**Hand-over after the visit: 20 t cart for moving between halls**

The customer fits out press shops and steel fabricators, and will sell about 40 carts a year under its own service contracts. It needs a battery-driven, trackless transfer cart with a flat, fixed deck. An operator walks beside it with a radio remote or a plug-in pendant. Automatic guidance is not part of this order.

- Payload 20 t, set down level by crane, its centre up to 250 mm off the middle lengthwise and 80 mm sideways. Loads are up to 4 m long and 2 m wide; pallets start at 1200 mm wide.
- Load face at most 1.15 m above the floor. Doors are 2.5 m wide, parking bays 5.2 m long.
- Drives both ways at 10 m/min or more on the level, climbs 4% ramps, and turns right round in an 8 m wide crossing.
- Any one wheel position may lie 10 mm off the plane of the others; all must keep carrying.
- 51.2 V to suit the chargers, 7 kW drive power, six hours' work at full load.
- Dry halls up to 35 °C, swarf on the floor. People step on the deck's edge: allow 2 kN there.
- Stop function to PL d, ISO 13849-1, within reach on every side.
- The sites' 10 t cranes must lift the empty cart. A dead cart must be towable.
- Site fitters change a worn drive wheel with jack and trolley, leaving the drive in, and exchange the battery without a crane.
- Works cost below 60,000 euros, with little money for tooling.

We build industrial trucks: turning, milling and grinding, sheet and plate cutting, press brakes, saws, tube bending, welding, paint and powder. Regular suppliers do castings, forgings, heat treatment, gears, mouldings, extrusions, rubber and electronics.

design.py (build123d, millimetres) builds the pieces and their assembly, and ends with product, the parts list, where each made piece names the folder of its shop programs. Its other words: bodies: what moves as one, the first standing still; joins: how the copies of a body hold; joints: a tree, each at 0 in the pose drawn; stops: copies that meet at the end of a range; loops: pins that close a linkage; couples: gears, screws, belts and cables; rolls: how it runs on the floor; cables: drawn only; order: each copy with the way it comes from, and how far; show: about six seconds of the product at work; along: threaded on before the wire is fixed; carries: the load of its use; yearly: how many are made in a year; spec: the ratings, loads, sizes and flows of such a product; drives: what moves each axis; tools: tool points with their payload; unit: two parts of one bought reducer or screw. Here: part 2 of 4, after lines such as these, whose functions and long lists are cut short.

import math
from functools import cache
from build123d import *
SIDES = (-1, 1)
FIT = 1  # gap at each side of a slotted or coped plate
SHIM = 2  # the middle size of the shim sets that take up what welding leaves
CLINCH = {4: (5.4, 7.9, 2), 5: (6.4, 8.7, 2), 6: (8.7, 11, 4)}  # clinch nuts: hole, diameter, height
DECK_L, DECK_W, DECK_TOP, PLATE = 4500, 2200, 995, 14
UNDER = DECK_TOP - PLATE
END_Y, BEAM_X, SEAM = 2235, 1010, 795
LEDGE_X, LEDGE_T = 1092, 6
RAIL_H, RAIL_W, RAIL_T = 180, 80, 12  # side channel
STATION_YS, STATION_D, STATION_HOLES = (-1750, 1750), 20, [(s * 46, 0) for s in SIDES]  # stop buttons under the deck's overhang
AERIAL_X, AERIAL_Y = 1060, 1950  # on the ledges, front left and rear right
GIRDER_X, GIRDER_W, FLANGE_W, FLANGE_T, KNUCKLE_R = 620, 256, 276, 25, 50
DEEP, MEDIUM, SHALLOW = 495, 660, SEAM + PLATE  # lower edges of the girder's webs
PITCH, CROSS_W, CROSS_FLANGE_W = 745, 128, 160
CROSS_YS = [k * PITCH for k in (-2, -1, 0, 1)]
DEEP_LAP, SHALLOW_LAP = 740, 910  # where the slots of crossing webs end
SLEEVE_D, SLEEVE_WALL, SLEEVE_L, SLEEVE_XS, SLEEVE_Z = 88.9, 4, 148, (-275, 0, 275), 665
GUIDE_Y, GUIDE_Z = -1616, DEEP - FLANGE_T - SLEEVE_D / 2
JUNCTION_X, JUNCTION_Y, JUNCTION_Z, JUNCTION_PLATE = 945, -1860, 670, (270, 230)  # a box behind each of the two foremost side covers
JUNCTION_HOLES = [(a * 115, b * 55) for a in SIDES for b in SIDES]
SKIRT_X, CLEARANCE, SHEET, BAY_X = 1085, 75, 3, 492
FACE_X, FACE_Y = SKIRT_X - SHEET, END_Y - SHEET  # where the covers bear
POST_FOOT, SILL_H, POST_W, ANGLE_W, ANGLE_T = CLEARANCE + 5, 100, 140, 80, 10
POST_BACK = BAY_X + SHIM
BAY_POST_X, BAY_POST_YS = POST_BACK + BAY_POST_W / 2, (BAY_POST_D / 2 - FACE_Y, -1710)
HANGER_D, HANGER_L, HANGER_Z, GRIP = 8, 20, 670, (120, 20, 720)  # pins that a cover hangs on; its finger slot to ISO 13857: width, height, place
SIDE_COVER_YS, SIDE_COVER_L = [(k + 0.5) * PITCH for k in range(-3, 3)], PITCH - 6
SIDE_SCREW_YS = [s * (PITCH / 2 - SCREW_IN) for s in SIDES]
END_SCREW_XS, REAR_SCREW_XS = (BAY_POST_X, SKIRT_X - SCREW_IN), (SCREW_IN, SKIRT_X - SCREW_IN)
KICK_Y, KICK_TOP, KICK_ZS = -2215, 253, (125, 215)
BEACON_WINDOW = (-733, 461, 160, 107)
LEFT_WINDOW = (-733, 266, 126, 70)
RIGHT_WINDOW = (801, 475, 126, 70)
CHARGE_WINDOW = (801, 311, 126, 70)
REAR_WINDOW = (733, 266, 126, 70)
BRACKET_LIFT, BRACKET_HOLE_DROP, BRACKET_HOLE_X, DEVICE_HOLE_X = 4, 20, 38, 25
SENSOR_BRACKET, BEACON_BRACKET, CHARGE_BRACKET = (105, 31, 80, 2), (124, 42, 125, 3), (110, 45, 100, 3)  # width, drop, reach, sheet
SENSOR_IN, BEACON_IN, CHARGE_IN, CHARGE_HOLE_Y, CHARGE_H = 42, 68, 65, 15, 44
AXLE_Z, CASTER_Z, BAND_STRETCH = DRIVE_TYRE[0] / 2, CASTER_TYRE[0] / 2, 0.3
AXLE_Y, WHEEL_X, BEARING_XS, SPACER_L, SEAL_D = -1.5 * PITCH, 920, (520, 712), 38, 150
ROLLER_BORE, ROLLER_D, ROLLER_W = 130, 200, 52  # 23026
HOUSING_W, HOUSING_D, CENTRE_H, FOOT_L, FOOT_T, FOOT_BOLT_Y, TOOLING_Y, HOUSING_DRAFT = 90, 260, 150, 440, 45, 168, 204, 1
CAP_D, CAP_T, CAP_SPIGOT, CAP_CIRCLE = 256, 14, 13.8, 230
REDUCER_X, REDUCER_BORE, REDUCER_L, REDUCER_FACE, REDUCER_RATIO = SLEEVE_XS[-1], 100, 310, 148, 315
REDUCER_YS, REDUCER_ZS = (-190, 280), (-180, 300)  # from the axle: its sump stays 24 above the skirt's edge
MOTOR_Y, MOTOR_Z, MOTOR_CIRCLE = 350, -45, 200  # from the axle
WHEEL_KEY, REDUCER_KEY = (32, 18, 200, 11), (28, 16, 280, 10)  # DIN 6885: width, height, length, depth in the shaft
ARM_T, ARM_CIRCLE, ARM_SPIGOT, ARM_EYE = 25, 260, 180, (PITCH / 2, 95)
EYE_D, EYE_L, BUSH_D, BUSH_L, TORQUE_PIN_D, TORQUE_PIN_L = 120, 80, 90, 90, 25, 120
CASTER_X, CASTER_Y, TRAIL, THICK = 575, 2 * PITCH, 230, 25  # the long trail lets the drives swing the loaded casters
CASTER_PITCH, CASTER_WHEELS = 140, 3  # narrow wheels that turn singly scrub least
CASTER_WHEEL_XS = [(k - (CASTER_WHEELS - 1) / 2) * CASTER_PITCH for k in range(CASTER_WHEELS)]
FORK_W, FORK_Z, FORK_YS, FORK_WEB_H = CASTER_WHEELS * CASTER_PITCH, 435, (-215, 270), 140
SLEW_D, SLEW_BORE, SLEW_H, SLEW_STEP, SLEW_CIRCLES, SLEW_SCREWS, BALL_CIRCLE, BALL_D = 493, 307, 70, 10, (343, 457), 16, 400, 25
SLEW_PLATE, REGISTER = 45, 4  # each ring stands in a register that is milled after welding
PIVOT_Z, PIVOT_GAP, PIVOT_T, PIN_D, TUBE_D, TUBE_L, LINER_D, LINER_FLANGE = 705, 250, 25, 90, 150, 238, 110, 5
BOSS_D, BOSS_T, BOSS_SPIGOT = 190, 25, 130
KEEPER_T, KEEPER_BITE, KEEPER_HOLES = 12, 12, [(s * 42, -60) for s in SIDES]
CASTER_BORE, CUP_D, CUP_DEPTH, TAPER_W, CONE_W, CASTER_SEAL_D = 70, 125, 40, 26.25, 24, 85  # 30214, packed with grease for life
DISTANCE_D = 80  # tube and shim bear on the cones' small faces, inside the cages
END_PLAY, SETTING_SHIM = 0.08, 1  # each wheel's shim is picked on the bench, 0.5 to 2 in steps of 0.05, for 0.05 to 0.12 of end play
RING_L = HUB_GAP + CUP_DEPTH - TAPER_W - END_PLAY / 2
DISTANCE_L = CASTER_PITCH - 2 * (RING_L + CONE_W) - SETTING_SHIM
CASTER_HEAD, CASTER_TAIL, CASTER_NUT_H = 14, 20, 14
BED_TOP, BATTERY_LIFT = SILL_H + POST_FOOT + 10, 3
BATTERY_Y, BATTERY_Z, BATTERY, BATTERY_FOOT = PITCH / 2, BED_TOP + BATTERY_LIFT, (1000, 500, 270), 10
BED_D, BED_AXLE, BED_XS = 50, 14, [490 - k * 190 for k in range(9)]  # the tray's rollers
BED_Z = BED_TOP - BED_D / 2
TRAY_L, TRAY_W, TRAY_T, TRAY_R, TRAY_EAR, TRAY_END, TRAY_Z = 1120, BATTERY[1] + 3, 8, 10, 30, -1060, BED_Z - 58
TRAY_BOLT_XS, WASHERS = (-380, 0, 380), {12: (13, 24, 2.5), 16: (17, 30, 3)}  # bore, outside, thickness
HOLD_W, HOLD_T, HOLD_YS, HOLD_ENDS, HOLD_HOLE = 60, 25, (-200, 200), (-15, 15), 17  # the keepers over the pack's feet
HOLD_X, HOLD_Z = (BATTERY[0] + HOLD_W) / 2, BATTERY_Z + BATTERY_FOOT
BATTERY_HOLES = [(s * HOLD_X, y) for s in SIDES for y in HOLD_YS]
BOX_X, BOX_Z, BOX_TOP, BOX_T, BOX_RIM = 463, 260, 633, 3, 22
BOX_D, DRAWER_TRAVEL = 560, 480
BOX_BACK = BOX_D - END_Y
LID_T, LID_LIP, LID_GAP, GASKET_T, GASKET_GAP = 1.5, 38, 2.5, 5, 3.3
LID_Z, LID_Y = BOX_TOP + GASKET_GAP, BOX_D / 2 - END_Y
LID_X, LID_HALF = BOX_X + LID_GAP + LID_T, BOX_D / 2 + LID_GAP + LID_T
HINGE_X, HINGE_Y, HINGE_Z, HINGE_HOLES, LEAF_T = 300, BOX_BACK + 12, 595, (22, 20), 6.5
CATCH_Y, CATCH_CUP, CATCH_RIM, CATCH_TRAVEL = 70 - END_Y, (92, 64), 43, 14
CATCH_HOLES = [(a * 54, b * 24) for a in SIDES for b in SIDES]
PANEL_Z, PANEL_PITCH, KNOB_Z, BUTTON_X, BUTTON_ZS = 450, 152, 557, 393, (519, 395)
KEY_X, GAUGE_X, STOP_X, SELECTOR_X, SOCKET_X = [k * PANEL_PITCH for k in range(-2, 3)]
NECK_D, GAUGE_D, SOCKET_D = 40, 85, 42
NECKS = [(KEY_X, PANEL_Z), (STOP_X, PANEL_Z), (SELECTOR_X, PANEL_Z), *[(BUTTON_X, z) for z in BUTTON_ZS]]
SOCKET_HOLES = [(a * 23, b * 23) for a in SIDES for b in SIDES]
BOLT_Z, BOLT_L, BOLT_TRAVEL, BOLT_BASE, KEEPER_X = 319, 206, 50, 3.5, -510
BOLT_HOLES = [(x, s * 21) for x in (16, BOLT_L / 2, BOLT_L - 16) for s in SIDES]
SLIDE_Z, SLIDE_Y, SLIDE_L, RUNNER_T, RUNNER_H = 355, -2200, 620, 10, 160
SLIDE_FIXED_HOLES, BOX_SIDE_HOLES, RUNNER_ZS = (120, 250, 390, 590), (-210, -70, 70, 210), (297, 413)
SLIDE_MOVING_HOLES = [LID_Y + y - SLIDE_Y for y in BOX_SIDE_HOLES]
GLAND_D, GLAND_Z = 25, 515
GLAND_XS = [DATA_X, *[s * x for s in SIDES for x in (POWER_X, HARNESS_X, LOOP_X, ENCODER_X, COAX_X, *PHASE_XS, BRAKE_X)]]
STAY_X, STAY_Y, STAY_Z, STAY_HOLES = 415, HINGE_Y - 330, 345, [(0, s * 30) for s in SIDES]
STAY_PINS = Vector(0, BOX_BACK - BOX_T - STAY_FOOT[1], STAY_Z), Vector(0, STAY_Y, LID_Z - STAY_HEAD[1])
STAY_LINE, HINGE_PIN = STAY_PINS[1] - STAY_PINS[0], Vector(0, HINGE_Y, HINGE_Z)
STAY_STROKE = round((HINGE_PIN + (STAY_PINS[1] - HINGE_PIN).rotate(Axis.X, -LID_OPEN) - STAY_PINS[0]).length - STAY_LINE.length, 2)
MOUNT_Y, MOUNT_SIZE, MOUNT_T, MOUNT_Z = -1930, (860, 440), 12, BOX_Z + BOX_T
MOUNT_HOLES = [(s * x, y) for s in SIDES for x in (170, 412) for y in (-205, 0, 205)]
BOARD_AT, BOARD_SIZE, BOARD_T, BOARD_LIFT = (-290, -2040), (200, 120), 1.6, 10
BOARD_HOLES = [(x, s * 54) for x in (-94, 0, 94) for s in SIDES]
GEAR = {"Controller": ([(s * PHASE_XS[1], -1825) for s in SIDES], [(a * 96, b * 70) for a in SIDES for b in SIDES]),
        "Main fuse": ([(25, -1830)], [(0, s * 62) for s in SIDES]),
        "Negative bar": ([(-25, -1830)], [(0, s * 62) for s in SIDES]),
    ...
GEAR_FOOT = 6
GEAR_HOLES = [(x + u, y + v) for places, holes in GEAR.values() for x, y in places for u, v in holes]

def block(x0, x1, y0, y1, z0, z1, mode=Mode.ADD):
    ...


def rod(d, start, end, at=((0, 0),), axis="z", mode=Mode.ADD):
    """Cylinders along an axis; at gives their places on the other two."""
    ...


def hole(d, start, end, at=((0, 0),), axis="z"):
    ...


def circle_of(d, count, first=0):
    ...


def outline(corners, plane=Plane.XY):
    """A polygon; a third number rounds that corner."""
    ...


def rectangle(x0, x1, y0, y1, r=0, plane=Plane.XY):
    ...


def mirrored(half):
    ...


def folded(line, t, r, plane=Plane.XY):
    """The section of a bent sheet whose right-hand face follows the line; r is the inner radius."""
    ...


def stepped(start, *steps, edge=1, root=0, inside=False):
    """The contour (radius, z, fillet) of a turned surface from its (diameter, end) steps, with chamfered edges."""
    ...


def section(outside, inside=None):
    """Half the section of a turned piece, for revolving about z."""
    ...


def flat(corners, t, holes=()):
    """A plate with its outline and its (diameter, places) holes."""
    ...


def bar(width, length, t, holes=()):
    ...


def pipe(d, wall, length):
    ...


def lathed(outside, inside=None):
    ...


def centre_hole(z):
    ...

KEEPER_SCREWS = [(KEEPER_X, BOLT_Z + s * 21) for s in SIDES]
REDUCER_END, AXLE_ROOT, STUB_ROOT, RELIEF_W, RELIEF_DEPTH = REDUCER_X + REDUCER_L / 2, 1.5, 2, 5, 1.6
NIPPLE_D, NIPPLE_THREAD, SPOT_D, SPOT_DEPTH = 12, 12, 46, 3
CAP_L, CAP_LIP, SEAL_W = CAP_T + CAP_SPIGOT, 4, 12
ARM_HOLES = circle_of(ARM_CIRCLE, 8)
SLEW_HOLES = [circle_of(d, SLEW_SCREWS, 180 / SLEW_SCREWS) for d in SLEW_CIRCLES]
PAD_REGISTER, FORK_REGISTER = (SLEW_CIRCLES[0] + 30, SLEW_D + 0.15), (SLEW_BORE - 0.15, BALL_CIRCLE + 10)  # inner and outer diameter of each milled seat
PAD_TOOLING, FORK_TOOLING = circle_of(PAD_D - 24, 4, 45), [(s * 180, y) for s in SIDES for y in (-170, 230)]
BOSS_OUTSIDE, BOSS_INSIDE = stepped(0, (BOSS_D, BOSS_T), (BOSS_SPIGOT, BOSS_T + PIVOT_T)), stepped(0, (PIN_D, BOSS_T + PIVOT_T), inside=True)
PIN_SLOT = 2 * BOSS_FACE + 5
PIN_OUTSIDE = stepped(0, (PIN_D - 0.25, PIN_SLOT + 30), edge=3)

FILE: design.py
@cache
def make_pivot_boss():  # the pair is welded in with the pin through both
    with BuildPart() as boss:
        revolve(section(BOSS_OUTSIDE, BOSS_INSIDE), Axis.Z)
        hole(12, 0, BOSS_T, KEEPER_HOLES)
    return boss.part


def make_pivot_pin():
    with BuildPart() as pin:
        revolve(section(PIN_OUTSIDE), Axis.Z)
        block(-PIN_D, PIN_D, -PIN_D, KEEPER_BITE - PIN_D / 2, PIN_SLOT - 0.5, PIN_SLOT + KEEPER_T + 0.5, Mode.SUBTRACT)
        centre_hole(PIN_OUTSIDE[-1][1])
    return pin.part


def make_pin_keeper():
    return flat(mirrored([(66, -82, 8), (66, KEEPER_BITE - PIN_D / 2 - 0.3, 3)]), KEEPER_T, [(13.5, KEEPER_HOLES)])


# Casters

LEG_BORE, LEG_TOOLING = CASTER_BORE + 0.3, [(x, FORK_Z - CASTER_Z - 70) for x in (-250, -30)]


@cache
def make_fork_plate():
    with BuildPart() as plate:
        extrude(outline(mirrored([(FORK_W / 2 + THICK + 20, y, 25) for y in FORK_YS])), SLEW_PLATE)
        revolve(rectangle(FORK_REGISTER[0] / 2, FORK_REGISTER[1] / 2, SLEW_PLATE - REGISTER, SLEW_PLATE, 0, Plane.XZ), Axis.Z, mode=Mode.SUBTRACT)
        hole(16, 0, SLEW_PLATE, SLEW_HOLES[0])
        hole(8.5, 0, SLEW_PLATE, FORK_TOOLING)
    return plate.part


@cache
def make_fork_leg():  # the legs are welded with a mandrel through both, 2 further apart, and the axle's nut draws them in
    top = FORK_Z - CASTER_Z
    front, back = FORK_YS[0] + 20 - TRAIL, FORK_YS[1] - 20 - TRAIL
    with BuildPart() as leg:
        extrude(outline([(front, top), (front, top - 50, 30), (-45, -75, 60), (75, -75, 70), (75, 60, 100), (back, top)]), THICK)
        revolve(section([(LEG_BORE / 2 + 1, 0), (LEG_BORE / 2, 1), (LEG_BORE / 2, THICK)]), Axis.Z, mode=Mode.SUBTRACT)
        hole(8.5, 0, THICK, LEG_TOOLING)
    return leg.part


@cache
def make_fork_web():
    return bar(FORK_W, FORK_WEB_H, PLATE)


CASTER_SHANK = FORK_W + 2 * THICK
CASTER_AXLE_L = CASTER_HEAD + CASTER_SHANK + CASTER_TAIL
CASTER_AXLE_OUTSIDE = stepped(0, (90, CASTER_HEAD), (CASTER_BORE - 0.05, CASTER_AXLE_L), edge=1.5, root=0.8)
CASTER_RELIEF = CASTER_HEAD + CASTER_SHANK - 1 - RELIEF_W
RING_OUTSIDE, RING_INSIDE = stepped(0, (CASTER_SEAL_D, RING_L)), stepped(0, (CASTER_BORE + 0.1, RING_L), edge=0.5, inside=True)
DISTANCE_OUTSIDE, DISTANCE_INSIDE = stepped(0, (DISTANCE_D, DISTANCE_L), edge=0.5), stepped(0, (CASTER_BORE + 1, DISTANCE_L), edge=0.5, inside=True)


@cache
def make_caster_axle():
    with BuildPart() as axle:
        revolve(section(CASTER_AXLE_OUTSIDE), Axis.Z)
        revolve(rectangle(CASTER_BORE / 2 - RELIEF_DEPTH, CASTER_BORE / 2, CASTER_RELIEF, CASTER_RELIEF + RELIEF_W, 0, Plane.XZ), Axis.Z, mode=Mode.SUBTRACT)
        centre_hole(CASTER_AXLE_L)
    return axle.part


@cache
def make_seal_ring():
    return lathed(RING_OUTSIDE, RING_INSIDE)


@cache
def make_distance_tube():
    return lathed(DISTANCE_OUTSIDE, DISTANCE_INSIDE)


# Battery tray


HOLD_L, HOLD_THREAD, HOLD_DRILL = TRAY_W - FIT, 22, 27
HOLD_BOLTS = [(s * HOLD_X + u, HOLD_Z + HOLD_T / 2) for s in SIDES for u in HOLD_ENDS]


def make_battery_tray():
    """Its walls carry the rollers' axles, and run on low to the sill, where they guide the pack in."""
    ear, wall, low = DEEP - FLANGE_T - TRAY_T - TRAY_Z, TRAY_W / 2 + TRAY_T, BED_TOP + 50 - TRAY_Z
    side = [(TRAY_END, 0), (TRAY_L / 2, 0), (TRAY_L / 2, ear + TRAY_T), (-TRAY_L / 2, ear + TRAY_T), (-TRAY_L / 2, ear - 50, 20),
            (-TRAY_L / 2 - 170, low, 20), (TRAY_END, low, 30)]
    with BuildPart() as tray:
        extrude(folded(mirrored([(-PITCH / 2 - TRAY_EAR, ear), (-wall, ear), (-wall, 0)]), TRAY_T, TRAY_R, Plane.YZ), -TRAY_END, both=True)
        extrude(outline(side, Plane.XZ), PITCH, both=True, mode=Mode.INTERSECT)
        hole(20, ear, ear + TRAY_T, [(x, s * PITCH / 2) for s in SIDES for x in TRAY_BOLT_XS])
        hole(9, -wall, wall, [(x, BED_Z - TRAY_Z) for x in BED_XS], "y")
        hole(11, -wall, wall, [(x, z - TRAY_Z) for x, z in HOLD_BOLTS], "y")
    return tray.part


@cache
def make_battery_keeper():  # the right one stays in as the pack's end stop
    with BuildPart() as keeper:
        block(-HOLD_W / 2, HOLD_W / 2, -HOLD_L / 2, HOLD_L / 2, 0, HOLD_T)
        hole(HOLD_HOLE, 0, HOLD_T, [(0, y) for y in HOLD_YS])
        for s in SIDES:
            for d, depth in ((10, HOLD_THREAD), (8.5, HOLD_DRILL)):
                hole(d, s * HOLD_L / 2, s * (HOLD_L / 2 - depth), [(u, HOLD_T / 2) for u in HOLD_ENDS], "y")
    return keeper.part


# Control drawer

BOX_H, BOX_IN = BOX_TOP - BOX_Z, BOX_X - BOX_T
BOX_CLINCHES = [(s * HINGE_X + k * HINGE_HOLES[0], HINGE_Z - HINGE_HOLES[1]) for s in SIDES for k in SIDES]
LID_CLINCHES = [(x, HINGE_Z + HINGE_HOLES[1]) for x, _ in BOX_CLINCHES]
HINGE_FACES = [(BOX_BACK, BOX_T, BOX_CLINCHES), (LID_Y + LID_HALF, LID_T, LID_CLINCHES)]
STAY_SCREWS, STAY_STUDS = [[(s * STAY_X, middle + v) for s in SIDES for _, v in STAY_HOLES] for middle in (STAY_Z, STAY_Y)]
PANEL_SCREWS = [(SOCKET_X + x, PANEL_Z + z) for x, z in SOCKET_HOLES] + [(x - BOX_X, BOLT_Z + z) for x, z in BOLT_HOLES]


def make_box_shell():
    """Panel, floor and back in one sheet; the origin is the middle of the panel's lower edge."""
    def panel(places):
        return [(x, z - BOX_Z) for x, z in places]

    with BuildPart() as shell:
        extrude(folded([(BOX_RIM, BOX_H), (0, BOX_H), (0, 0), (BOX_D, 0), (BOX_D, BOX_H), (BOX_D - BOX_RIM, BOX_H)], BOX_T, BOX_T, Plane.YZ), BOX_IN, both=True)
        for d, places in ((NECK_D + 0.5, NECKS), (GAUGE_D + 0.5, [(GAUGE_X, PANEL_Z)]), (SOCKET_D + 0.5, [(SOCKET_X, PANEL_Z)]),
                          (13, [(0, KNOB_Z)]), (CLINCH[4][0], PANEL_SCREWS)):
            hole(d, 0, BOX_T, panel(places), "y")
        for d, places in ((GLAND_D + 0.5, [(x, GLAND_Z) for x in GLAND_XS]), (CLINCH[5][0], BOX_CLINCHES), (5.5, STAY_SCREWS)):
            hole(d, BOX_D - BOX_T, BOX_D, panel(places), "y")
        hole(7, 0, BOX_T, [(x, y + MOUNT_Y + END_Y) for x, y in MOUNT_HOLES])
    return shell.part


@cache
def make_box_side():  # the corner welds fill the bend's reliefs, and are dressed flat under the gasket
    bend, rim = 2 * BOX_T, BOX_D / 2 - BOX_RIM - FIT
    with BuildPart() as side:
        extrude(outline(mirrored([(BOX_D / 2, 0, bend), (BOX_D / 2, BOX_H, bend), (rim + BOX_T, BOX_H), (rim + BOX_T, BOX_H - bend)])), BOX_T)
        extrude(folded([(BOX_H - 3 * BOX_T, 0), (BOX_H, 0), (BOX_H, BOX_RIM)], BOX_T, BOX_T, Plane.YZ), rim, both=True)
        hole(6.6, 0, BOX_T, [(y, SLIDE_Z - BOX_Z) for y in BOX_SIDE_HOLES])
    return side.part


def make_lid():
    with BuildPart() as lid:
        for half, width, plane in ((LID_X, LID_HALF, Plane.XZ), (LID_HALF, LID_X, Plane.YZ)):
            extrude(folded(mirrored([(half, LID_T - LID_LIP), (half, LID_T)]), LID_T, LID_T, plane), width - 2 * LID_T - 0.5, both=True)
        window = rectangle(-CATCH_CUP[0] / 2 - 0.5, CATCH_CUP[0] / 2 + 0.5, -CATCH_CUP[1] / 2 - 0.5, CATCH_CUP[1] / 2 + 4, 2)
        extrude(Pos(0, CATCH_Y - LID_Y) * window, LID_T, mode=Mode.SUBTRACT)
        hole(5, 0, LID_T, [(x, y - LID_Y) for x, y in STAY_STUDS])
        hole(CLINCH[4][0], 0, LID_T, [(x, y + CATCH_Y - LID_Y) for x, y in CATCH_HOLES])
        hole(CLINCH[5][0], LID_HALF - LID_T, LID_HALF, [(x, z - LID_Z) for x, z in LID_CLINCHES], "y")
    return lid.part


def make_lid_gasket():  # a bought hollow seal, which the catch squeezes by a third with 85 N all round; drawn solid
    frames = [rectangle(inset - BOX_X, BOX_X - inset, inset - BOX_D / 2, BOX_D / 2 - inset, 4) for inset in (2 * BOX_T + 2, BOX_RIM - 4)]
    with BuildPart() as gasket:
        extrude(frames[0], GASKET_T)
        extrude(frames[1], GASKET_T, mode=Mode.SUBTRACT)
    return gasket.part


RUNNER_SCREWS, TRACK_SINK = [(y, 0) for y in SLIDE_FIXED_HOLES], 13.5
RUNNER_BOLTS = [(y - SLIDE_Y, z - SLIDE_Z) for y in BAY_POST_YS for z in RUNNER_ZS]


@cache
def make_runner_rail():
    with BuildPart() as rail:
        extrude(rectangle(0, SLIDE_L, -RUNNER_H / 2, RUNNER_H / 2, 5), RUNNER_T)
        hole(10, 0, RUNNER_T, RUNNER_BOLTS)
        with Locations(*[(x, y, RUNNER_T) for x, y in RUNNER_SCREWS]):
            CounterSinkHole(3.3, TRACK_SINK / 2, counter_sink_angle=90)
    return rail.part


MOUNT_GEAR = [(x, y - MOUNT_Y) for x, y in GEAR_HOLES]
MOUNT_STANDOFFS = [(x + BOARD_AT[0], y + BOARD_AT[1] - MOUNT_Y) for x, y in BOARD_HOLES]


def make_mounting_plate():  # bedded in heat paste on the box's floor: at the full 7 kW the controllers' bases run 40 K over the hall's air
    with BuildPart() as plate:
        extrude(rectangle(-MOUNT_SIZE[0] / 2, MOUNT_SIZE[0] / 2, -MOUNT_SIZE[1] / 2, MOUNT_SIZE[1] / 2, 8), MOUNT_T)
        hole(6, 0, MOUNT_T, MOUNT_HOLES + MOUNT_GEAR)
        hole(3, 0, MOUNT_T, MOUNT_STANDOFFS)
    return plate.part


def make_logic_board():
    return flat(mirrored([(BOARD_SIZE[0] / 2, s * BOARD_SIZE[1] / 2) for s in SIDES]), BOARD_T, [(3.2, BOARD_HOLES)])


# Bought: bearings, seals and drives, to catalogue sizes


def hexagon(across, z0, z1, mode=Mode.ADD):
    extrude(outline(circle_of(across / math.cos(math.pi / 6), 6), Plane.XY.offset(z0)), z1 - z0, mode=mode)


RACE_R = ROLLER_D / 2 - 7


@cache
def make_roller_inner():
    """The inner ring of a 23026 with its two rows of rollers."""
    with BuildPart() as ring:
        Sphere(RACE_R)
        rod(2 * RACE_R, 5 - ROLLER_W / 2, ROLLER_W / 2 - 5, mode=Mode.INTERSECT)
        revolve(rectangle(ROLLER_BORE / 2 + 13, RACE_R + 1, -2, 2, 0, Plane.XZ), Axis.Z, mode=Mode.SUBTRACT)
        rod(ROLLER_BORE + 18, -ROLLER_W / 2, ROLLER_W / 2)
        revolve(section(stepped(-ROLLER_W / 2, (ROLLER_BORE, ROLLER_W / 2), edge=2, inside=True)), Axis.Z, mode=Mode.SUBTRACT)
    return ring.part


@cache
def make_roller_outer():
    with BuildPart() as ring:
        revolve(section(stepped(-ROLLER_W / 2, (ROLLER_D, ROLLER_W / 2), edge=2)), Axis.Z)
        Sphere(RACE_R + 0.05, mode=Mode.SUBTRACT)
    return ring.part


@cache
def make_locating_ring():
    return pipe(ROLLER_D - 0.2, 8, 5)


@cache
def make_bearing_cone():
    return lathed([(44, 0), (44, 3), (57, 3), (57.6, TAPER_W - 21), (52.5, CONE_W - 1), (42, CONE_W - 1), (42, CONE_W)],
                  stepped(0, (CASTER_BORE, CONE_W), edge=1.5, inside=True))


@cache
def make_bearing_cup():
    return lathed(stepped(TAPER_W - 21, (CUP_D, TAPER_W), edge=1.5), [(57.65, TAPER_W - 21), (52.55, CONE_W - 1), (52.55, TAPER_W)])


@cache
def make_bearing_shim():
    return pipe(DISTANCE_D, (DISTANCE_D - CASTER_BORE) / 2 - 0.05, SETTING_SHIM)


@cache
def make_lip_seal(bore, d):
    r, out = bore / 2, d / 2 + 0.15  # the rubber case is oversize
    lip = [(r + 2, 0), (r, SEAL_W - 4), (r, SEAL_W - 3), (r + 3, SEAL_W - 2), (r + 4, 3)]
    return lathed([(out - 1, 0), (out, 1), (out, SEAL_W)], [*lip, (out - 2.5, 3), (out - 2.5, SEAL_W)])


@cache
def make_locknut(thread, d, height):
    with BuildPart() as nut:
        revolve(section([(d / 2 - 6, 0), (d / 2, 3), (d / 2, height)], [(thread / 2, 0), (thread / 2, height)]), Axis.Z)
        with PolarLocations(d / 2, 4):
            Box(8, 10, 2 * height, mode=Mode.SUBTRACT)
    return nut.part


@cache
def make_grease_nipple():
    with BuildPart() as nipple:
        rod(NIPPLE_D, -7, 0)
        hexagon(14, 0, 4)
        revolve(section([(2.4, 4), (2.4, 7), (3.25, 9), (2, 11)]), Axis.Z)
        hole(2, -7, 11)
    return nipple.part


@cache
def make_angle_nipple():
    with BuildPart() as nipple:
        rod(NIPPLE_D, -7, 0)
        hexagon(14, 0, 16)
        rod(4.8, 0, 12, [(0, 10)], "y")
        rod(6.5, 12, 16, [(0, 10)], "y")
        hole(3, -7, 12)
        hole(2, 0, 16, [(0, 10)], "y")
    return nipple.part


@cache
def make_slewing_inner():
    with BuildPart() as ring:
        rod(BALL_CIRCLE - 2, 0, SLEW_H - SLEW_STEP)
        with Locations((0, 0, SLEW_H / 2)):
            Torus(BALL_CIRCLE / 2, BALL_D / 2)
        revolve(section(stepped(0, (SLEW_BORE, SLEW_H - SLEW_STEP), inside=True)), Axis.Z, mode=Mode.SUBTRACT)
        hole(18, 0, SLEW_H, SLEW_HOLES[0])
    return ring.part


@cache
def make_slewing_outer():
    with BuildPart() as ring:
        revolve(section(stepped(SLEW_STEP, (SLEW_D, SLEW_H))), Axis.Z)
        hole(BALL_CIRCLE + 2, 0, SLEW_H)
        with Locations((0, 0, SLEW_H / 2)):
            Torus(BALL_CIRCLE / 2, BALL_D / 2 + 0.05, mode=Mode.SUBTRACT)
        hole(16, 0, SLEW_H, SLEW_HOLES[1])
    return ring.part


@cache
def make_arm_bush():
    out, end, bore, core = BUSH_D / 2 + 1, BUSH_L / 2, TORQUE_PIN_D / 2 + 0.1, 28
    half = [(core, -end), (core, 2 - end), (out - 3, 5 - end), (out, 9 - end)]
    return lathed([*half, *[(r, -z) for r, z in half[::-1]]], [(bore, -end), (bore, end)])


@cache
def make_torque_bolt():
    """A shoulder screw: its nut is tight on the shoulder, and lugs and bush bear on the plain shank."""
    with BuildPart() as screw:
        revolve(section(stepped(-TORQUE_PIN_L - 27, (20, -TORQUE_PIN_L), (TORQUE_PIN_D - 0.05, 0), (36, 16), edge=0.6)), Axis.Z)
        hexagon(12, 6, 16, Mode.SUBTRACT)
    return screw.part


MOTOR_HOLES = circle_of(MOTOR_CIRCLE, 4, 45)
MOTOR_BOX, MOTOR_POST_X, BRAKE_PLUG, ENCODER_PLUG = (250, 160), 24, 345, 450  # the motor's terminals, along its axis and above it
RELEASE_Z, RELEASE_L = 338, 330  # the brake's hand lever
SWITCH_X, SWITCH_PLUG = 111, 428  # the lever's switch
HOLLOW_D, GEAR_D, REDUCER_WALL = 135, 310, 14

@cache
def make_reducer_housing():
    """The output axis is x, the motor lies toward +y."""
    def side(inset):
        (front, back), (low, high) = REDUCER_YS, REDUCER_ZS
        return outline([(front + inset, low + inset, 110 - inset), (back - inset, low + inset, 34 - inset),
                        (back - inset, high - inset, 110 - inset), (front + inset, high - inset, 70 - inset)], Plane.YZ)

    inlet, back = [(0, MOTOR_Z)], REDUCER_YS[1]
    with BuildPart() as housing:
        extrude(side(0), REDUCER_FACE - 13, both=True)
        rod(ARM_CIRCLE + 50, -REDUCER_FACE, REDUCER_FACE, axis="x")
        rod(190, back, MOTOR_Y, inlet, "y")
        rod(228, MOTOR_Y - 22, MOTOR_Y, inlet, "y")
        extrude(side(REDUCER_WALL), 90, both=True, mode=Mode.SUBTRACT)
        for s in SIDES:
            rod(ARM_SPIGOT, s * REDUCER_FACE, s * (REDUCER_FACE + 4), axis="x")
            hole(16, s * REDUCER_FACE, s * (REDUCER_FACE - 30), ARM_HOLES, "x")
        hole(HOLLOW_D + 0.1, -REDUCER_L, REDUCER_L, axis="x")
        hole(50.1, back - 20, MOTOR_Y, inlet, "y")
        hole(130, MOTOR_Y - 5, MOTOR_Y, inlet, "y")
        hole(12, MOTOR_Y - 22, MOTOR_Y, [(x, MOTOR_Z + z) for x, z in MOTOR_HOLES], "y")
        rod(22, REDUCER_ZS[1], REDUCER_ZS[1] + 16)
    return housing.part


@cache
def make_reducer_output():
    width, height, _, depth = REDUCER_KEY
    with BuildPart() as shaft:
        rod(HOLLOW_D, -REDUCER_L / 2, REDUCER_L / 2)
        rod(HOLLOW_D + 15, -89.8, 89.8)
        rod(GEAR_D, -45, 45)
        revolve(section(stepped(-REDUCER_L / 2, (REDUCER_BORE, REDUCER_L / 2), edge=STUB_ROOT, inside=True)), Axis.Z, mode=Mode.SUBTRACT)
        block(0, REDUCER_BORE / 2 + height - depth + 0.4, -width / 2, width / 2, -REDUCER_L, REDUCER_L, Mode.SUBTRACT)
    return shaft.part


def flatted(d, z0, z1, mode=Mode.ADD):
    """A shaft end, or its bore, with a driving flat."""
    with BuildSketch(Plane.XY.offset(z0)) as end:
        Circle(d / 2)
        with Locations((d - 3, 0)):
            Rectangle(d, d, mode=Mode.SUBTRACT)
    extrude(end.sketch, z1 - z0, mode=mode)


@cache
def make_reducer_input():
    wall = REDUCER_YS[1] - REDUCER_WALL - MOTOR_Y
    with BuildPart() as shaft:
        rod(50, GEAR_D / 2 - 1 - MOTOR_Y, -6)
        rod(70, wall - 21, wall - 0.2)
        flatted(28, -62, -6, Mode.SUBTRACT)
    return shaft.part


# The brake motor lies along z from its flange, with its terminal box toward +y.


@cache
def make_motor_housing():
    with BuildPart() as housing:
        rod(228, 0, 16)
        rod(129.95, -4, 0)
        rod(172, 16, 300)
        with BuildSketch(Plane.XY.offset(50)):
            for middle in (0, 180, 270):
                with PolarLocations(94, 5, middle - 26, 52, endpoint=True):
                    Rectangle(22, 4)
        extrude(amount=220)
        extrude(rectangle(-52, 52, 70, MOTOR_BOX[1] - 15, 8, Plane.XY.offset(MOTOR_BOX[0] - 45)), 75)
        rod(20, 140, MOTOR_BOX[1], [(k * MOTOR_POST_X, MOTOR_BOX[0]) for k in (-1, 0, 1)], "y")
        hole(156, 32, 272)
        hole(62, 16, 32)
        hole(62, 272, 288)
        hole(31, -4, 300)
        hole(13.5, 0, 16, MOTOR_HOLES)
    return housing.part


@cache
def make_motor_stator():
    return lathed([(70, 42, 8), (70, 77), (78, 77), (78, 227), (70, 227), (70, 262, 8)], [(54, 42, 6), (54, 77), (50.5, 77), (50.5, 227), (54, 227), (54, 262, 6)])


@cache
def make_motor_bearing():  # 6206
    return lathed(stepped(0, (62, 16)), stepped(0, (30.05, 16), inside=True))


@cache
def make_motor_rotor():
    with BuildPart() as rotor:
        flatted(28, -60, -5)
        rod(30, -5, 300)
        rod(38, 32.1, 271.9)
        rod(100, 77, 227)
        rod(88, 67, 237)
        flatted(25, 300, 422)
        rod(12, 422, 460)
    return rotor.part


@cache
def make_brake_hub():
    with BuildPart() as hub:
        hexagon(42, 301, 322)
        flatted(25, 301, 322, Mode.SUBTRACT)
    return hub.part


@cache
def make_brake_disc():
    with BuildPart() as disc:
        rod(115, 300.15, 310.85)
        hexagon(42, 300, 311, Mode.SUBTRACT)
    return disc.part


BRAKE_POSTS = circle_of(134, 3, 90)


@cache
def make_brake_plate():
    with BuildPart() as plate:
        rod(152, 311, 321)
        hole(60, 311, 321)
        hole(12, 311, 321, BRAKE_POSTS)
    return plate.part


@cache
def make_brake_coil():
    """The magnet with its coil and springs, on three distance bolts."""
    with BuildPart() as body:
        rod(152, 321, 360)
        hole(56, 321, 360)
        rod(12, 300, 368, BRAKE_POSTS)
    return body.part


@cache
def make_brake_release():
    """The yoke and lever that lift the pressure plate and lock there, for towing; reached with a side cover off. Its stroke"""
    with BuildPart() as lever:
        rod(168, RELEASE_Z - 8, RELEASE_Z + 8)
        block(-90, -10, -90, 90, RELEASE_Z - 8, RELEASE_Z + 8, Mode.SUBTRACT)
        rod(10, 0, RELEASE_L, [(0, RELEASE_Z)], "x")
        rod(26, RELEASE_L - 90, RELEASE_L, [(0, RELEASE_Z)], "x")
        hole(152, RELEASE_Z - 8, RELEASE_Z + 8)
    return lever.part


@cache
def make_release_switch():
    """The lever forces its contacts open as soon as it leaves its rest. They lie in the stop ring: with a brake freed, the cart does not drive."""
    with BuildPart() as switch:
        block(90, SWITCH_X + 14, -15, 15, RELEASE_Z + 24, SWITCH_PLUG - 18)
        hole(196, RELEASE_Z, SWITCH_PLUG)
        rod(8, RELEASE_Z + 5.1, RELEASE_Z + 24, [(SWITCH_X, 0)])
        rod(16, SWITCH_PLUG - 18, SWITCH_PLUG, [(SWITCH_X, 0)])
    return switch.part


@cache
def make_motor_fan():
    with BuildPart() as fan:
        rod(44, -14, 14)
        rod(130, -14, -11)
        with PolarLocations(52, 9):
            Box(64, 3, 28)
        flatted(25, -14, 14, Mode.SUBTRACT)
    return fan.part


@cache
def make_fan_cowl():
    with BuildPart() as cowl:
        revolve(section([(98, 282), (98, 428, 14)], [(86, 282), (86, 284), (96, 284), (96, 426, 12), (9, 426), (9, 428)]), Axis.Z)
        with Locations((0, 0, 427)), PolarLocations(58, 20):
            Box(42, 7, 4, mode=Mode.SUBTRACT)
        with Locations((0, 0, 283)), PolarLocations(91, 12):
            Box(6, 30, 4, mode=Mode.SUBTRACT)
        rod(16, 97, 112, [(0, BRAKE_PLUG)], "y")
        block(-100, 100, -5.5, 5.5, RELEASE_Z - 8, RELEASE_Z + 22, Mode.SUBTRACT)
    return cowl.part


@cache
def make_encoder_body():
    with BuildPart() as body:
        rod(58, 428, 468)
        hole(40.4, 428, 462)
        rod(14, 26, 42, [(0, ENCODER_PLUG)], "y")
    return body.part


@cache
def make_encoder_disc():
    return lathed([(10, 432), (10, 444), (20, 444), (20, 446), (10, 446), (10, 458)], [(6, 432), (6, 458)])


# Bought: supply and switchgear

# The battery's plugs: place along its end face, and where the lead lies in the sleeves, across and up
BATTERY_LEADS = {"minus": (-100, -20, -12), "charge minus": (-50, -15, 18), "data": (0, 0, -30), "charge plus": (50, 15, 18), "plus": (100, 20, -12)}
BATTERY_PLUG_X = BATTERY[0] / 2 + 25


def make_battery():
    x, y, h = BATTERY[0] / 2, BATTERY[1] / 2, BATTERY[2]
    with BuildPart() as pack:
        extrude(outline(mirrored([(x - 60, -y), (x, 15 - y), (x, y - 15), (x - 60, y)])), 50)  # the base's tapered ends lead it in between the tray's walls
        extrude(rectangle(6 - x, x - 6, 18 - y, y - 18, 8), h - 30)
        extrude(rectangle(4 - x, x - 4, 16 - y, y - 16, 10, Plane.XY.offset(h - 30)), 30)
        extrude(outline(mirrored([(x + 45, 0), (x + 55, 3), (x + 55, BATTERY_FOOT - 3), (x + 45, BATTERY_FOOT)]), Plane.XZ), y - 20, both=True)
        hole(12, 0, BATTERY_FOOT, BATTERY_HOLES)
        rod(20, -x - 50, -x + 6, [(s * 90, h / 2) for s in SIDES], "x")
        rod(24, -105, 105, [(-x - 50, h / 2)], "y")  # handle
        block(0, x + 10, -140, 140, 60, h - 2)  # management system and fuse
        rod(24, 0, BATTERY_PLUG_X, [(v, GUIDE_Z + up - BATTERY_Z) for v, _, up in BATTERY_LEADS.values()], "x")
    return pack.part


BED_L, BED_THREAD = TRAY_W - FIT, 16


@cache
def make_bed_roller():
    end = BED_L / 2 - 8
    with BuildPart() as roller:
        revolve(section(stepped(-end, (BED_D, end), edge=2)), Axis.Z)
        hole(BED_D - 4, 20 - end, end - 20)
        hole(BED_AXLE + 0.1, -end, end)
    return roller.part


@cache
def make_bed_axle():
    with BuildPart() as axle:
        rod(BED_AXLE, -BED_L / 2, BED_L / 2)
        for s in SIDES:
            rod(20, s * (BED_L / 2 - 7.8), s * BED_L / 2)
            hole(8, s * BED_L / 2, s * (BED_L / 2 - BED_THREAD))
    return axle.part


@cache
def make_stop_station():
    """It stands on z = 0; its cable spigot goes through the wall."""
    with BuildPart() as station:
        extrude(rectangle(-36, 36, -36, 36, 8), 48)
        extrude(rectangle(-54, 54, -12, 12, 6), 4)
        rod(26, 48, 58)
        rod(STATION_D, -16, 0)
        hole(5.5, 0, 4, STATION_HOLES)
    return station.part


@cache
def make_station_button():
    return lathed([(12, 58), (20, 62), (20, 74, 5), (10, 76)])


PORT_OUT, PORT_DOWN = 42, 93
JUNCTION_PORTS = {name: 26 * (3 - k) for k, name in enumerate(("station", "rear", "loop", "release", "harness", "front", "extra"))}  # along the cart


@cache
def make_junction_box():
    """It stands on z = 0, with its glands down and its lid toward the side cover."""
    with BuildPart() as box:
        block(-125, 125, -65, 65, 0, GEAR_FOOT)
        extrude(rectangle(-98, 98, -73, 73, 8), 64)
        extrude(rectangle(-100, 100, -75, 75, 10, Plane.XY.offset(64)), 16)
        hole(9, 76, 80, [(a * 88, b * 63) for a in SIDES for b in SIDES])  # the lid's captive screws
        hole(6.6, 0, GEAR_FOOT, JUNCTION_HOLES)
        rod(20, -PORT_DOWN, 0, [(x, PORT_OUT) for x in JUNCTION_PORTS.values()], "y")
    return box.part


@cache
def make_gland():
    with BuildPart() as gland:
        rod(GLAND_D, -14, 0)
        hexagon(30, 0, 6)
        revolve(section([(13, 6), (13, 10), (16, 10), (16, 33, 8)]), Axis.Z)
        hole(15, -14, 33)
    return gland.part


@cache
def make_edge_bush(d, wall):
    r = d / 2 - wall
    barbs = [p for z in (-12, -7) for p in ((r - 0.5, z), (r + 0.5, z + 3), (r - 0.5, z + 3))]
    return lathed([*barbs, (r - 0.5, 0), (d / 2 - 0.5, 0), (d / 2 - 0.5, 4, 1.5)], [(r - 2.5, -12), (r - 2.5, 4, 1.5)])


@cache
def make_ring_nut(thread, across):
    with BuildPart() as nut:
        hexagon(across, 0, 6)
        hole(thread, 0, 6)
    return nut.part


def footed(name, width, depth):
    """The foot of a unit on the mounting plate."""
    block(-width / 2, width / 2, -depth / 2, depth / 2, 0, GEAR_FOOT)
    hole(6.6, 0, GEAR_FOOT, GEAR[name][1])


CONTROLLER_POSTS = {"U": (-50, 45), "V": (0, 45), "W": (50, 45), "plus": (-45, -10), "minus": (45, -10), "encoder": (0, -20), "signal": (0, -58), "key": (-45, -58)}
BAR_YS, RAIL_YS = (42, 0, -42), {"switched": -36, "negative": 0, "fused": 36}


@cache
def make_controller():
    with BuildPart() as unit:
        footed("Controller", 212, 160)
        extrude(rectangle(-86, 86, -78, 78, 10), 68)
        rod(20, 68, 82, list(CONTROLLER_POSTS.values()))
    return unit.part


def hooded(name, studs):
    """A holder under an insulating hood: its studs lie at the bottom of the cable entries."""
    with BuildPart() as unit:
        footed(name, 36, 140)
        block(-15, 15, -53, 53, 0, 30)
        extrude(rectangle(-17, 17, -56, 56, 4, Plane.XY.offset(30)), 38)
        hole(20, 50, 68, [(0, y) for y in studs])
    return unit.part


def make_main_fuse():
    return hooded("Main fuse", BAR_YS[::2])


def make_negative_bar():
    return hooded("Negative bar", BAR_YS)


@cache
def make_contactor():
    with BuildPart() as unit:
        footed("Contactor", 122, 56)
        rod(54, 0, 50)
        block(-42, 42, -28, 28, 50, 86)
        rod(18, 86, 100, [(-28, 0), (28, 0)])
        rod(10, 86, 100, [(0, -18)])
    return unit.part


SAFETY_POSTS = {name: (14 * k - 35, y) for y, row in ((40, ("left loop", "right loop", "selector", "reset", "first contactor")),
                                                      (-40, ("feed", "board", "stop", "pendant", "radio", "second contactor"))) for k, name in enumerate(row)}


def make_safety_controller():
    with BuildPart() as unit:
        footed("Safety controller", 90, 140)
        extrude(rectangle(-45, 45, -53, 53, 3), 90)
        for s in SIDES:
            block(-42, 42, s * 32, s * 48, 90, 100)
    return unit.part


def make_terminal_rail():  # 35 mm rail with fused and plain terminals
    with BuildPart() as unit:
        footed("Terminal rail", 35, 156)
        for y in RAIL_YS.values():
            extrude(outline(mirrored([(20, GEAR_FOOT), (32, 14), (32, 36), (18, 52)]), Plane.XZ.offset(-y)), 17, both=True)
    return unit.part


def make_converter():
    with BuildPart() as unit:
        footed("Converter", 90, 174)
        block(-45, 45, -68, 68, 0, 38)
        with Locations((0, 0, 44)), GridLocations(12, 0, 8, 1):
            Box(3, 90, 12)
        rod(12, 38, 50, [(0, -58), (-14, 58), (14, 58)])
    return unit.part


def make_receiver():
    with BuildPart() as unit:
        footed("Receiver", 150, 40)
        extrude(rectangle(-56, 56, -75, 75, 10), 60)
        rod(14, 60, 72, [(-30, -50), (0, -50), (-35, 50), (35, 50)])
    return unit.part


@cache
def make_aerial():
    with BuildPart() as aerial:
        rod(GLAND_D, -14, 0)
        revolve(section([(17, 0), (17, 12), (7, 20), (5, 110, 4)]), Axis.Z)
    return aerial.part


# Bought: what the panel and the windows show. Each fitting stands on its panel at z = 0.


def neck(depth, d=NECK_D):
    rod(d, -14, 0)
    rod(d - 4, -depth, -14)


def make_key_switch():
    with BuildPart() as switch:
        neck(70)
        revolve(section([(33, 0), (31, 10, 3), (22, 12), (20, 26, 2)]), Axis.Z)
        block(-2, 2, -8, 8, 0, 26, Mode.SUBTRACT)
    return switch.part


def make_panel_key():
    with BuildPart() as key:
        block(-2, 2, -8, 8, 0, 34)
        rod(44, -2, 2, [(0, 52)], "x")
        hole(6, -2, 2, [(-14, 56)], "x")
    return key.part


def make_key_ring():
    with BuildPart() as ring:
        Torus(13, 1.5)
    return ring.part


def make_spare_key():
    with BuildPart() as key:
        extrude(outline([(-5, -42), (2, -46), (6, -39), (3, -35), (6, -31), (3, -27), (6, -23), (6, -12), (-5, -12)]), 1.5, both=True)
        rod(26, -1.5, 1.5, [(0, -6)])
        hole(6, -1.5, 1.5)
    return key.part


def make_gauge():
    with BuildPart() as gauge:
        neck(55, GAUGE_D)
        revolve(section([(55, 0), (55, 14, 7), (44, 14), (42, 8)]), Axis.Z)
        for y, w in ((24, 30), (2, 56), (-22, 30)):
            block(-w / 2, w / 2, y - 6, y + 6, 6, 8, Mode.SUBTRACT)
    return gauge.part


def make_stop_switch():
    with BuildPart() as switch:
        neck(110)
        revolve(section([(29, 0), (29, 16, 3), (12, 18), (12, 40)]), Axis.Z)
    return switch.part


def make_stop_button():
    return lathed([(20, 40), (38, 44), (38, 62, 8), (18, 65)])


def make_selector():
    with BuildPart() as switch:
        neck(70)
        revolve(section([(30, 0), (30, 14, 3), (25, 14), (25, 8)]), Axis.Z)
    return switch.part


def make_selector_knob():
    with BuildPart() as knob:
        rod(49, 8, 18)
        with BuildSketch(Plane.XY.offset(18)):
            SlotOverall(48, 13, rotation=45)
        extrude(amount=20, taper=4)
    return knob.part


@cache
def make_push_button():
    with BuildPart() as button:
        neck(60)
        revolve(section([(34, 0), (34, 8, 3), (25, 10), (21, 42, 2)]), Axis.Z)
    return button.part


@cache
def make_button_cap():
    return lathed([(15, 42), (15, 54, 3)])


def make_socket():
    with BuildPart() as socket:
        extrude(rectangle(-30, 30, -30, 30, 7), BOLT_BASE)
        rod(SOCKET_D, -30, 0)
        rod(50, 0, 26)
        hole(42, 8, 26)
        hole(4.5, 0, BOLT_BASE, SOCKET_HOLES)
    return socket.part


def make_socket_insert():
    with BuildPart() as insert:
        rod(42, 8, 22)
        hole(3, 10, 22, circle_of(26, 9) + circle_of(10, 3))
        block(-2, 2, 17, 22, 10, 22, Mode.SUBTRACT)
    return insert.part


def make_pull_knob():
    with BuildPart() as knob:
        with BuildSketch(Plane.XY.offset(26)) as star:
            Circle(35)
            with PolarLocations(41, 5, 270):
                Circle(16, mode=Mode.SUBTRACT)
            fillet(star.vertices(), 5)
        extrude(amount=20)
        rod(28, 0, 26)
        rod(12, -20, 0)
    return knob.part


BOLT_AXIS, BOLT_KNOB = 14, 120


def barrel(length):
    """A length of the sliding bolt's housing, along x."""
    block(0, length, -30, 30, 0, BOLT_BASE)
    block(0, length, -8, 8, 0, BOLT_AXIS)
    rod(21, 0, length, [(0, BOLT_AXIS)], "x")
    hole(14.6, 0, length, [(0, BOLT_AXIS)], "x")


def make_bolt_body():
    with BuildPart() as body:
        barrel(BOLT_L)
        block(BOLT_KNOB - 5, BOLT_KNOB + BOLT_TRAVEL + 5, -5.3, 5.3, BOLT_AXIS, 30, Mode.SUBTRACT)
        block(32, BOLT_KNOB - 22, -12, 12, BOLT_AXIS + 2, 30, Mode.SUBTRACT)
        hole(4.5, 0, BOLT_BASE, BOLT_HOLES)
    return body.part


def make_bolt_rod():
    with BuildPart() as bolt:
        rod(14, -66, BOLT_KNOB + 20, [(0, BOLT_AXIS)], "x")
        rod(10, BOLT_AXIS, 42, [(BOLT_KNOB, 0)])
        with Locations((BOLT_KNOB, 0, 46)):
            Sphere(10)
    return bolt.part


def make_bolt_keeper():
    with BuildPart() as keeper:
        barrel(28)
        hole(4.5, 0, BOLT_BASE, [(14, z - BOLT_Z) for _, z in KEEPER_SCREWS])
    return keeper.part


TONGUE_TOP = -(LID_T + GASKET_GAP + BOX_T + 0.1)  # just under the box's rim


def make_catch_body():
    x, y = CATCH_CUP[0] / 2, CATCH_CUP[1] / 2
    with BuildPart() as body:
        extrude(rectangle(-62, 62, -CATCH_RIM, CATCH_RIM, 6), BOLT_BASE)
        extrude(rectangle(-x, x, -y, y, 2), -18)
        block(4 - x, x - 4, 4 - y, y - 4, -14, BOLT_BASE, Mode.SUBTRACT)
        block(-12.2, 12.2, -y, 0, -14, TONGUE_TOP + 0.2, Mode.SUBTRACT)
        block(-x, x, 4 - y, y - 4, 0, BOLT_BASE)
        block(-26, 26, 4 - y, y - 4, 0, BOLT_BASE, Mode.SUBTRACT)
        hole(4.5, 0, BOLT_BASE, CATCH_HOLES)
    return body.part


def make_catch_slider():
    y = CATCH_CUP[1] / 2 - 4
    with BuildPart() as slider:
        block(4.2 - CATCH_CUP[0] / 2, CATCH_CUP[0] / 2 - 4.2, -y, y - CATCH_TRAVEL, -13.9, -0.2)
        block(-25.8, 25.8, -y, -y + 12, -1, 7)
        block(-12, 12, -y - 30, 0, -13.9, TONGUE_TOP)
    return slider.part


def hinge_leaf(way, base):
    """Half a hinge: its pin is x, its leaf goes up or down and bears at y = base."""
    block(-35, 35, base, base + LEAF_T, way * 9, way * 30)
    hole(5.5, base, base + LEAF_T, [(s * HINGE_HOLES[0], way * HINGE_HOLES[1]) for s in SIDES], "y")


@cache
def make_hinge_base():
    base = BOX_BACK - HINGE_Y
    with BuildPart() as leaf:
        hinge_leaf(-1, base)
        for s in SIDES:
            rod(15, s * 15.2, s * 35, axis="x")
            block(s * 15.2, s * 35, base, 0, -11, 0)
        rod(8, -35, 35, axis="x")
    return leaf.part


@cache
def make_hinge_leaf():
    base = LID_Y + LID_HALF - HINGE_Y
    with BuildPart() as leaf:
        hinge_leaf(1, base)
        rod(15, -15, 15, axis="x")
        block(-15, 15, base, base + LEAF_T, 0, 10)
        hole(8, -15, 15, axis="x")
    return leaf.part


@cache
def make_stay_bracket(base, pin, screw):
    with BuildPart() as bracket:
        extrude(rectangle(-12, 12, -40, 40, 5), base)
        hole(screw, 0, base, STAY_HOLES)
        for s in SIDES:
            block(s * 5.2, s * 8, -8, 8, 0, pin)
            rod(16, s * 5.2, s * 8, [(0, pin)], "x")
        rod(6, -8, 8, [(0, pin)], "x")
    return bracket.part


STAY_PISTON = (130, 200)  # from the foot's pin, with the lid shut


def stay_eye(z, way):
    rod(14, -5, 5, [(0, z)], "x")
    block(-5, 5, -5, 5, z, z + way * 16)
    hole(6.1, -5, 5, [(0, z)], "x")


@cache
def make_stay_tube():
    end = STAY_PISTON[1] + STAY_STROKE
    with BuildPart() as tube:
        stay_eye(0, 1)
        rod(16, 14, end + 12)
        hole(13, STAY_PISTON[0], end)
        hole(10.1, end, end + 12)
    return tube.part


@cache
def make_stay_rod():
    with BuildPart() as member:
        stay_eye(STAY_LINE.length, -1)
        rod(10, STAY_PISTON[0], STAY_LINE.length - 14)
        rod(12.9, *STAY_PISTON)
    return member.part


SLIDE_W = BAY_X - RUNNER_T - BOX_X


@cache
def make_slide_track():
    with BuildPart() as track:
        block(0, SLIDE_L, -38, 38, 0, 16)
        block(0, SLIDE_L, -30, 30, 7, 16, Mode.SUBTRACT)
        for x in (0, DRAWER_TRAVEL + 30):
            block(x, x + 10, -12, 12, 7, 11.5)
        hole(6, 0, 7, RUNNER_SCREWS)
    return track.part


@cache
def make_slide_runner():
    with BuildPart() as runner:
        block(0, SLIDE_L, -29.9, 29.9, 7.1, SLIDE_W)
        block(0, SLIDE_L, -12.5, 12.5, 7, 12, Mode.SUBTRACT)
        block(DRAWER_TRAVEL + 10, DRAWER_TRAVEL + 30, -12.5, 12.5, 7.1, 12)
        block(-14, 0, 15, 27, 9, 17)  # the lever that frees the lock-out
        hole(6, 12, SLIDE_W, [(x, 0) for x in SLIDE_MOVING_HOLES])
    return runner.part


DEVICE_HOLES, DEVICE_DEPTH = [(s * DEVICE_HOLE_X, 0) for s in SIDES], 16


@cache
def make_sensor():
    with BuildPart() as sensor:
        extrude(rectangle(-45, 45, -30, 30, 5), 46)
        rod(30, -34, -30, [(22, 24)], "y")
        hole(22, -34, -31, [(22, 24)], "y")
        rod(14, 30, 48, [(0, 24)], "y")
        hole(5, 0, DEVICE_DEPTH, DEVICE_HOLES)
    return sensor.part


@cache
def make_sensor_window():
    with BuildPart() as window:
        extrude(rectangle(-38, -2, 10, 38, 4, Plane.XZ.offset(30)), 2)
    return window.part


def make_beacon_base():
    with BuildPart() as base:
        revolve(section([(57, 0), (57, 18, 3)]), Axis.Z)
        rod(14, 50, 72, [(0, 9)], "y")
        hole(5, 0, DEVICE_DEPTH, DEVICE_HOLES)
    return base.part


def make_beacon_lens():
    ribs = [p for z in (30, 42, 54) for p in ((54, z - 3), (56, z), (54, z + 3))]
    with BuildPart() as lens:
        revolve(section([(54, 18), *ribs, (54, 90, 26)], [(51, 18), (51, 87, 23), (0, 87), (0, 90)]), Axis.Z)
        with Locations((0, 0, 42)), PolarLocations(56.5, 24):  # flutes
            Box(4, 3, 32, mode=Mode.SUBTRACT)
    return lens.part


def make_charge_connector():
    with BuildPart() as plug:
        block(-45, 45, -CHARGE_IN, 45, 0, CHARGE_H)
        for s in SIDES:
            block(s * 3, s * 41, -CHARGE_IN, -30, 4, 20, Mode.SUBTRACT)
            block(s * 3, s * 45, -CHARGE_IN, -30, 26, CHARGE_H, Mode.SUBTRACT)
            block(s * 12, s * 32, 6 - CHARGE_IN, -30, 4, 8)
        hole(6.6, 0, CHARGE_H, [(0, s * CHARGE_HOLE_Y) for s in SIDES])
    return plug.part


# Standard fasteners; those without a lock nut are set with thread lock

HEXAGONS = {5: (8, 3.5, 4.7, 6.2), 6: (10, 4, 5.2, 7), 10: (16, 6.4, 8.4, 11.4), 12: (18, 7.5, 10.8, 14.4), 16: (24, 10, 14.8, 19.6),
            20: (30, 12.5, 18, 24), 24: (36, 15, 21.5, 28)}  # across, head, nut, with insert


def shank(d, length):
    revolve(section([(d / 2 - min(0.6, 0.12 * d), -length), (d / 2, min(0.6, 0.12 * d) - length), (d / 2, 0)]), Axis.Z)


@cache
def make_hex_bolt(d, length):
    with BuildPart() as bolt:
        hexagon(HEXAGONS[d][0], 0, HEXAGONS[d][1])
        shank(d, length)
    return bolt.part


@cache
def make_cap_screw(d, length):
    with BuildPart() as screw:
        rod(1.5 * d, 0, d)
        hexagon(0.85 * d, 0.45 * d, d, Mode.SUBTRACT)
        shank(d, length)
    return screw.part


@cache
def make_button_screw(d, length):
    r = {3: 5.7, 4: 7.6, 5: 9.5, 6: 10.5, 8: 14, 10: 17.5}[d] / 2
    with BuildPart() as screw:
        revolve(section([(r, 0), (r, 0.08 * d), (0.9 * r, 0.23 * d), (0.42 * r, 0.55 * d)]), Axis.Z)
        hexagon(0.6 * d, 0.2 * d, d, Mode.SUBTRACT)
        shank(d, length)
    return screw.part


@cache
def make_slide_screw():
    with BuildPart() as screw:
        shank(6, 16)
        revolve(section([(3, -3.72), (6.72, 0)]), Axis.Z)
        hexagon(4, -2.6, 0, Mode.SUBTRACT)
    return screw.part


@cache
def make_lock_nut(d):
    across, _, height, overall = HEXAGONS[d]
    with BuildPart() as nut:
        hexagon(across, 0, height)
        revolve(section([(0.47 * across, height), (0.4 * across, overall)]), Axis.Z)
        hole(d, 0, overall)
    return nut.part


@cache
def make_washer(d):
    bore, outside, t = WASHERS[d]
    return pipe(outside, (outside - bore) / 2, t)


@cache
def make_clinch_nut(thread):
    neck_d, d, height = CLINCH[thread]
    return lathed([(neck_d / 2, -0.9), (neck_d / 2, 0), (d / 2, 0), (d / 2, height)], [(thread / 2, -0.9), (thread / 2, height)])


@cache
def make_clinch_stud(d, length):
    return lathed([(d / 2, 0), (d / 2, length - 0.6), (d / 2 - 0.6, length)])


@cache
def make_board_standoff():
    with BuildPart() as spacer:
        hexagon(5.5, 0, BOARD_LIFT)
        shank(3, 6)
        hole(3, 2, BOARD_LIFT)
    return spacer.part


@cache
def make_cover_pin():
    return lathed(stepped(-HANGER_L / 2, (HANGER_D, HANGER_L / 2)), [(2.5, s * HANGER_L / 2) for s in SIDES])


@cache
def make_bay_shim():
    return flat(mirrored([(6, 6, 5.5), (6, -25), (25, -25, 3), (25, 25, 3)]), SHIM)


# Places

UP, DOWN, FRONT, BACK = (0, 0, 1), (0, 0, -1), (0, -1, 0), (0, 1, 0)


def at(point, z=UP, x=None):
    return Plane(point, x or ((0, 1, 0) if z[0] else (1, 0, 0)), z).location


def across(y, t=PLATE, x=0, z=UNDER, s=1):
    """An upright plate across the cart, centred on y; s = -1 turns it to the left."""
    return at((x, y + s * t / 2, z), (0, -s, 0), (s, 0, 0))


def along(x, t=PLATE, y=0, z=UNDER):
    """An upright plate along the cart, centred on x."""
    return at((x - t / 2, y, z), (1, 0, 0))


def on_axle(s, x, way=1):
    return at((s * x, AXLE_Y, AXLE_Z), (s * way, 0, 0), UP)


def on_caster(s, x, way=1):
    return at((s * CASTER_X + x, CASTER_Y + TRAIL, CASTER_Z), (way, 0, 0), UP)


def on_panel(x, z):
    return at((x, -END_Y, z), FRONT)


def on_pivot(y, way):
    return at((0, CASTER_Y + y, PIVOT_Z), (0, way, 0), (-way, 0, 0))


def in_window(window):
    return Pos(window[0], -END_Y, window[1])


MOTORS = [at((s * REDUCER_X, AXLE_Y + MOTOR_Y, AXLE_Z + MOTOR_Z), BACK, (-1, 0, 0)) for s in SIDES]
RELEASE_TURNS = (0, 180)  # each lever points outboard
CAPS = [[on_axle(s, x - way * (HOUSING_W / 2 + CAP_T), way) for x in BEARING_XS for way in (1, -1)] for s in SIDES]
SLEEVES = [*[(x, CROSS_YS[1], SLEEVE_Z) for x in SLEEVE_XS], *[(s * GIRDER_X, GUIDE_Y, GUIDE_Z) for s in SIDES], (GIRDER_X, CROSS_YS[2], GUIDE_Z)]
TRAY_EARS = [at((x, y, DEEP - FLANGE_T - TRAY_T), DOWN) for y in CROSS_YS[2:] for x in TRAY_BOLT_XS]
FOOT_BOLTS = [(s * x, AXLE_Y + k * FOOT_BOLT_Y) for s in SIDES for x in BEARING_XS for k in SIDES]
END_SCREWS = [(e, s * x) for e, xs in zip(SIDES, (END_SCREW_XS, REAR_SCREW_XS)) for s in SIDES for x in xs]
SIDE_SCREWS = [(s, y + v) for s in SIDES for y in SIDE_COVER_YS for v in SIDE_SCREW_YS]
TORQUE_Y, TORQUE_Z = AXLE_Y + ARM_EYE[0], AXLE_Z + ARM_EYE[1]
WHEEL_ENDS = [on_caster(s, x + e * CASTER_PITCH / 2, -e) for s in SIDES for x in CASTER_WHEEL_XS for e in SIDES]
SENSOR_PLACES = [in_window(LEFT_WINDOW), in_window(RIGHT_WINDOW), *[at((s * REAR_WINDOW[0], END_Y, REAR_WINDOW[1]), UP, (-1, 0, 0)) for s in SIDES]]
BRACKETS = [*[(p, SENSOR_BRACKET[3], SENSOR_IN) for p in SENSOR_PLACES], (in_window(BEACON_WINDOW), BEACON_BRACKET[3], BEACON_IN)]
DEVICES = [p * Pos(0, reach, BRACKET_LIFT + t) for p, t, reach in BRACKETS]
CHARGER = in_window(CHARGE_WINDOW) * Pos(0, CHARGE_IN, BRACKET_LIFT)
SLIDES = [at((s * (BAY_X - RUNNER_T), SLIDE_Y, SLIDE_Z), (-s, 0, 0)) for s in SIDES]
CATCH = Pos(0, CATCH_Y, LID_Z + LID_T)
STAYS = [at(STAY_PINS[0] + (s * STAY_X, 0, 0), tuple(STAY_LINE)) for s in SIDES]
BAY_POSTS = [[at((s * POST_BACK, y, POST_FOOT), UP, (0, -s, 0)) for s in SIDES] for y in BAY_POST_YS]
BAY_BOLTS = [*[(s, BAY_POST_YS[0], z) for s in SIDES for z in KICK_ZS], *[(s, y, z) for s in SIDES for y in BAY_POST_YS for z in RUNNER_ZS]]
BED = [at((x, BATTERY_Y, BED_Z), BACK) for x in BED_XS]
STATIONS = [*[at((s * BEAM_X, y, UNDER - RAIL_H / 2), (s, 0, 0)) for s in SIDES for y in STATION_YS], at((0, END_Y, SHALLOW_LAP), BACK)]
JUNCTIONS = [at((s * JUNCTION_X, JUNCTION_Y, JUNCTION_Z), (s, 0, 0), (0, s, 0)) for s in SIDES]

AERIALS = [Pos(s * AERIAL_X, s * AERIAL_Y, SEAM + LEDGE_T) for s in SIDES]
HANGERS = [*[at((s * FACE_X, y, HANGER_Z), (s, 0, 0)) for s, y in SIDE_SCREWS], *[at((x, FACE_Y, HANGER_Z), BACK) for e, x in END_SCREWS if e > 0]]
KEY_RING = on_panel(KEY_X, PANEL_Z) * Pos(0, -28.3, 56)
FLIP = Rot(180, 0, 0)
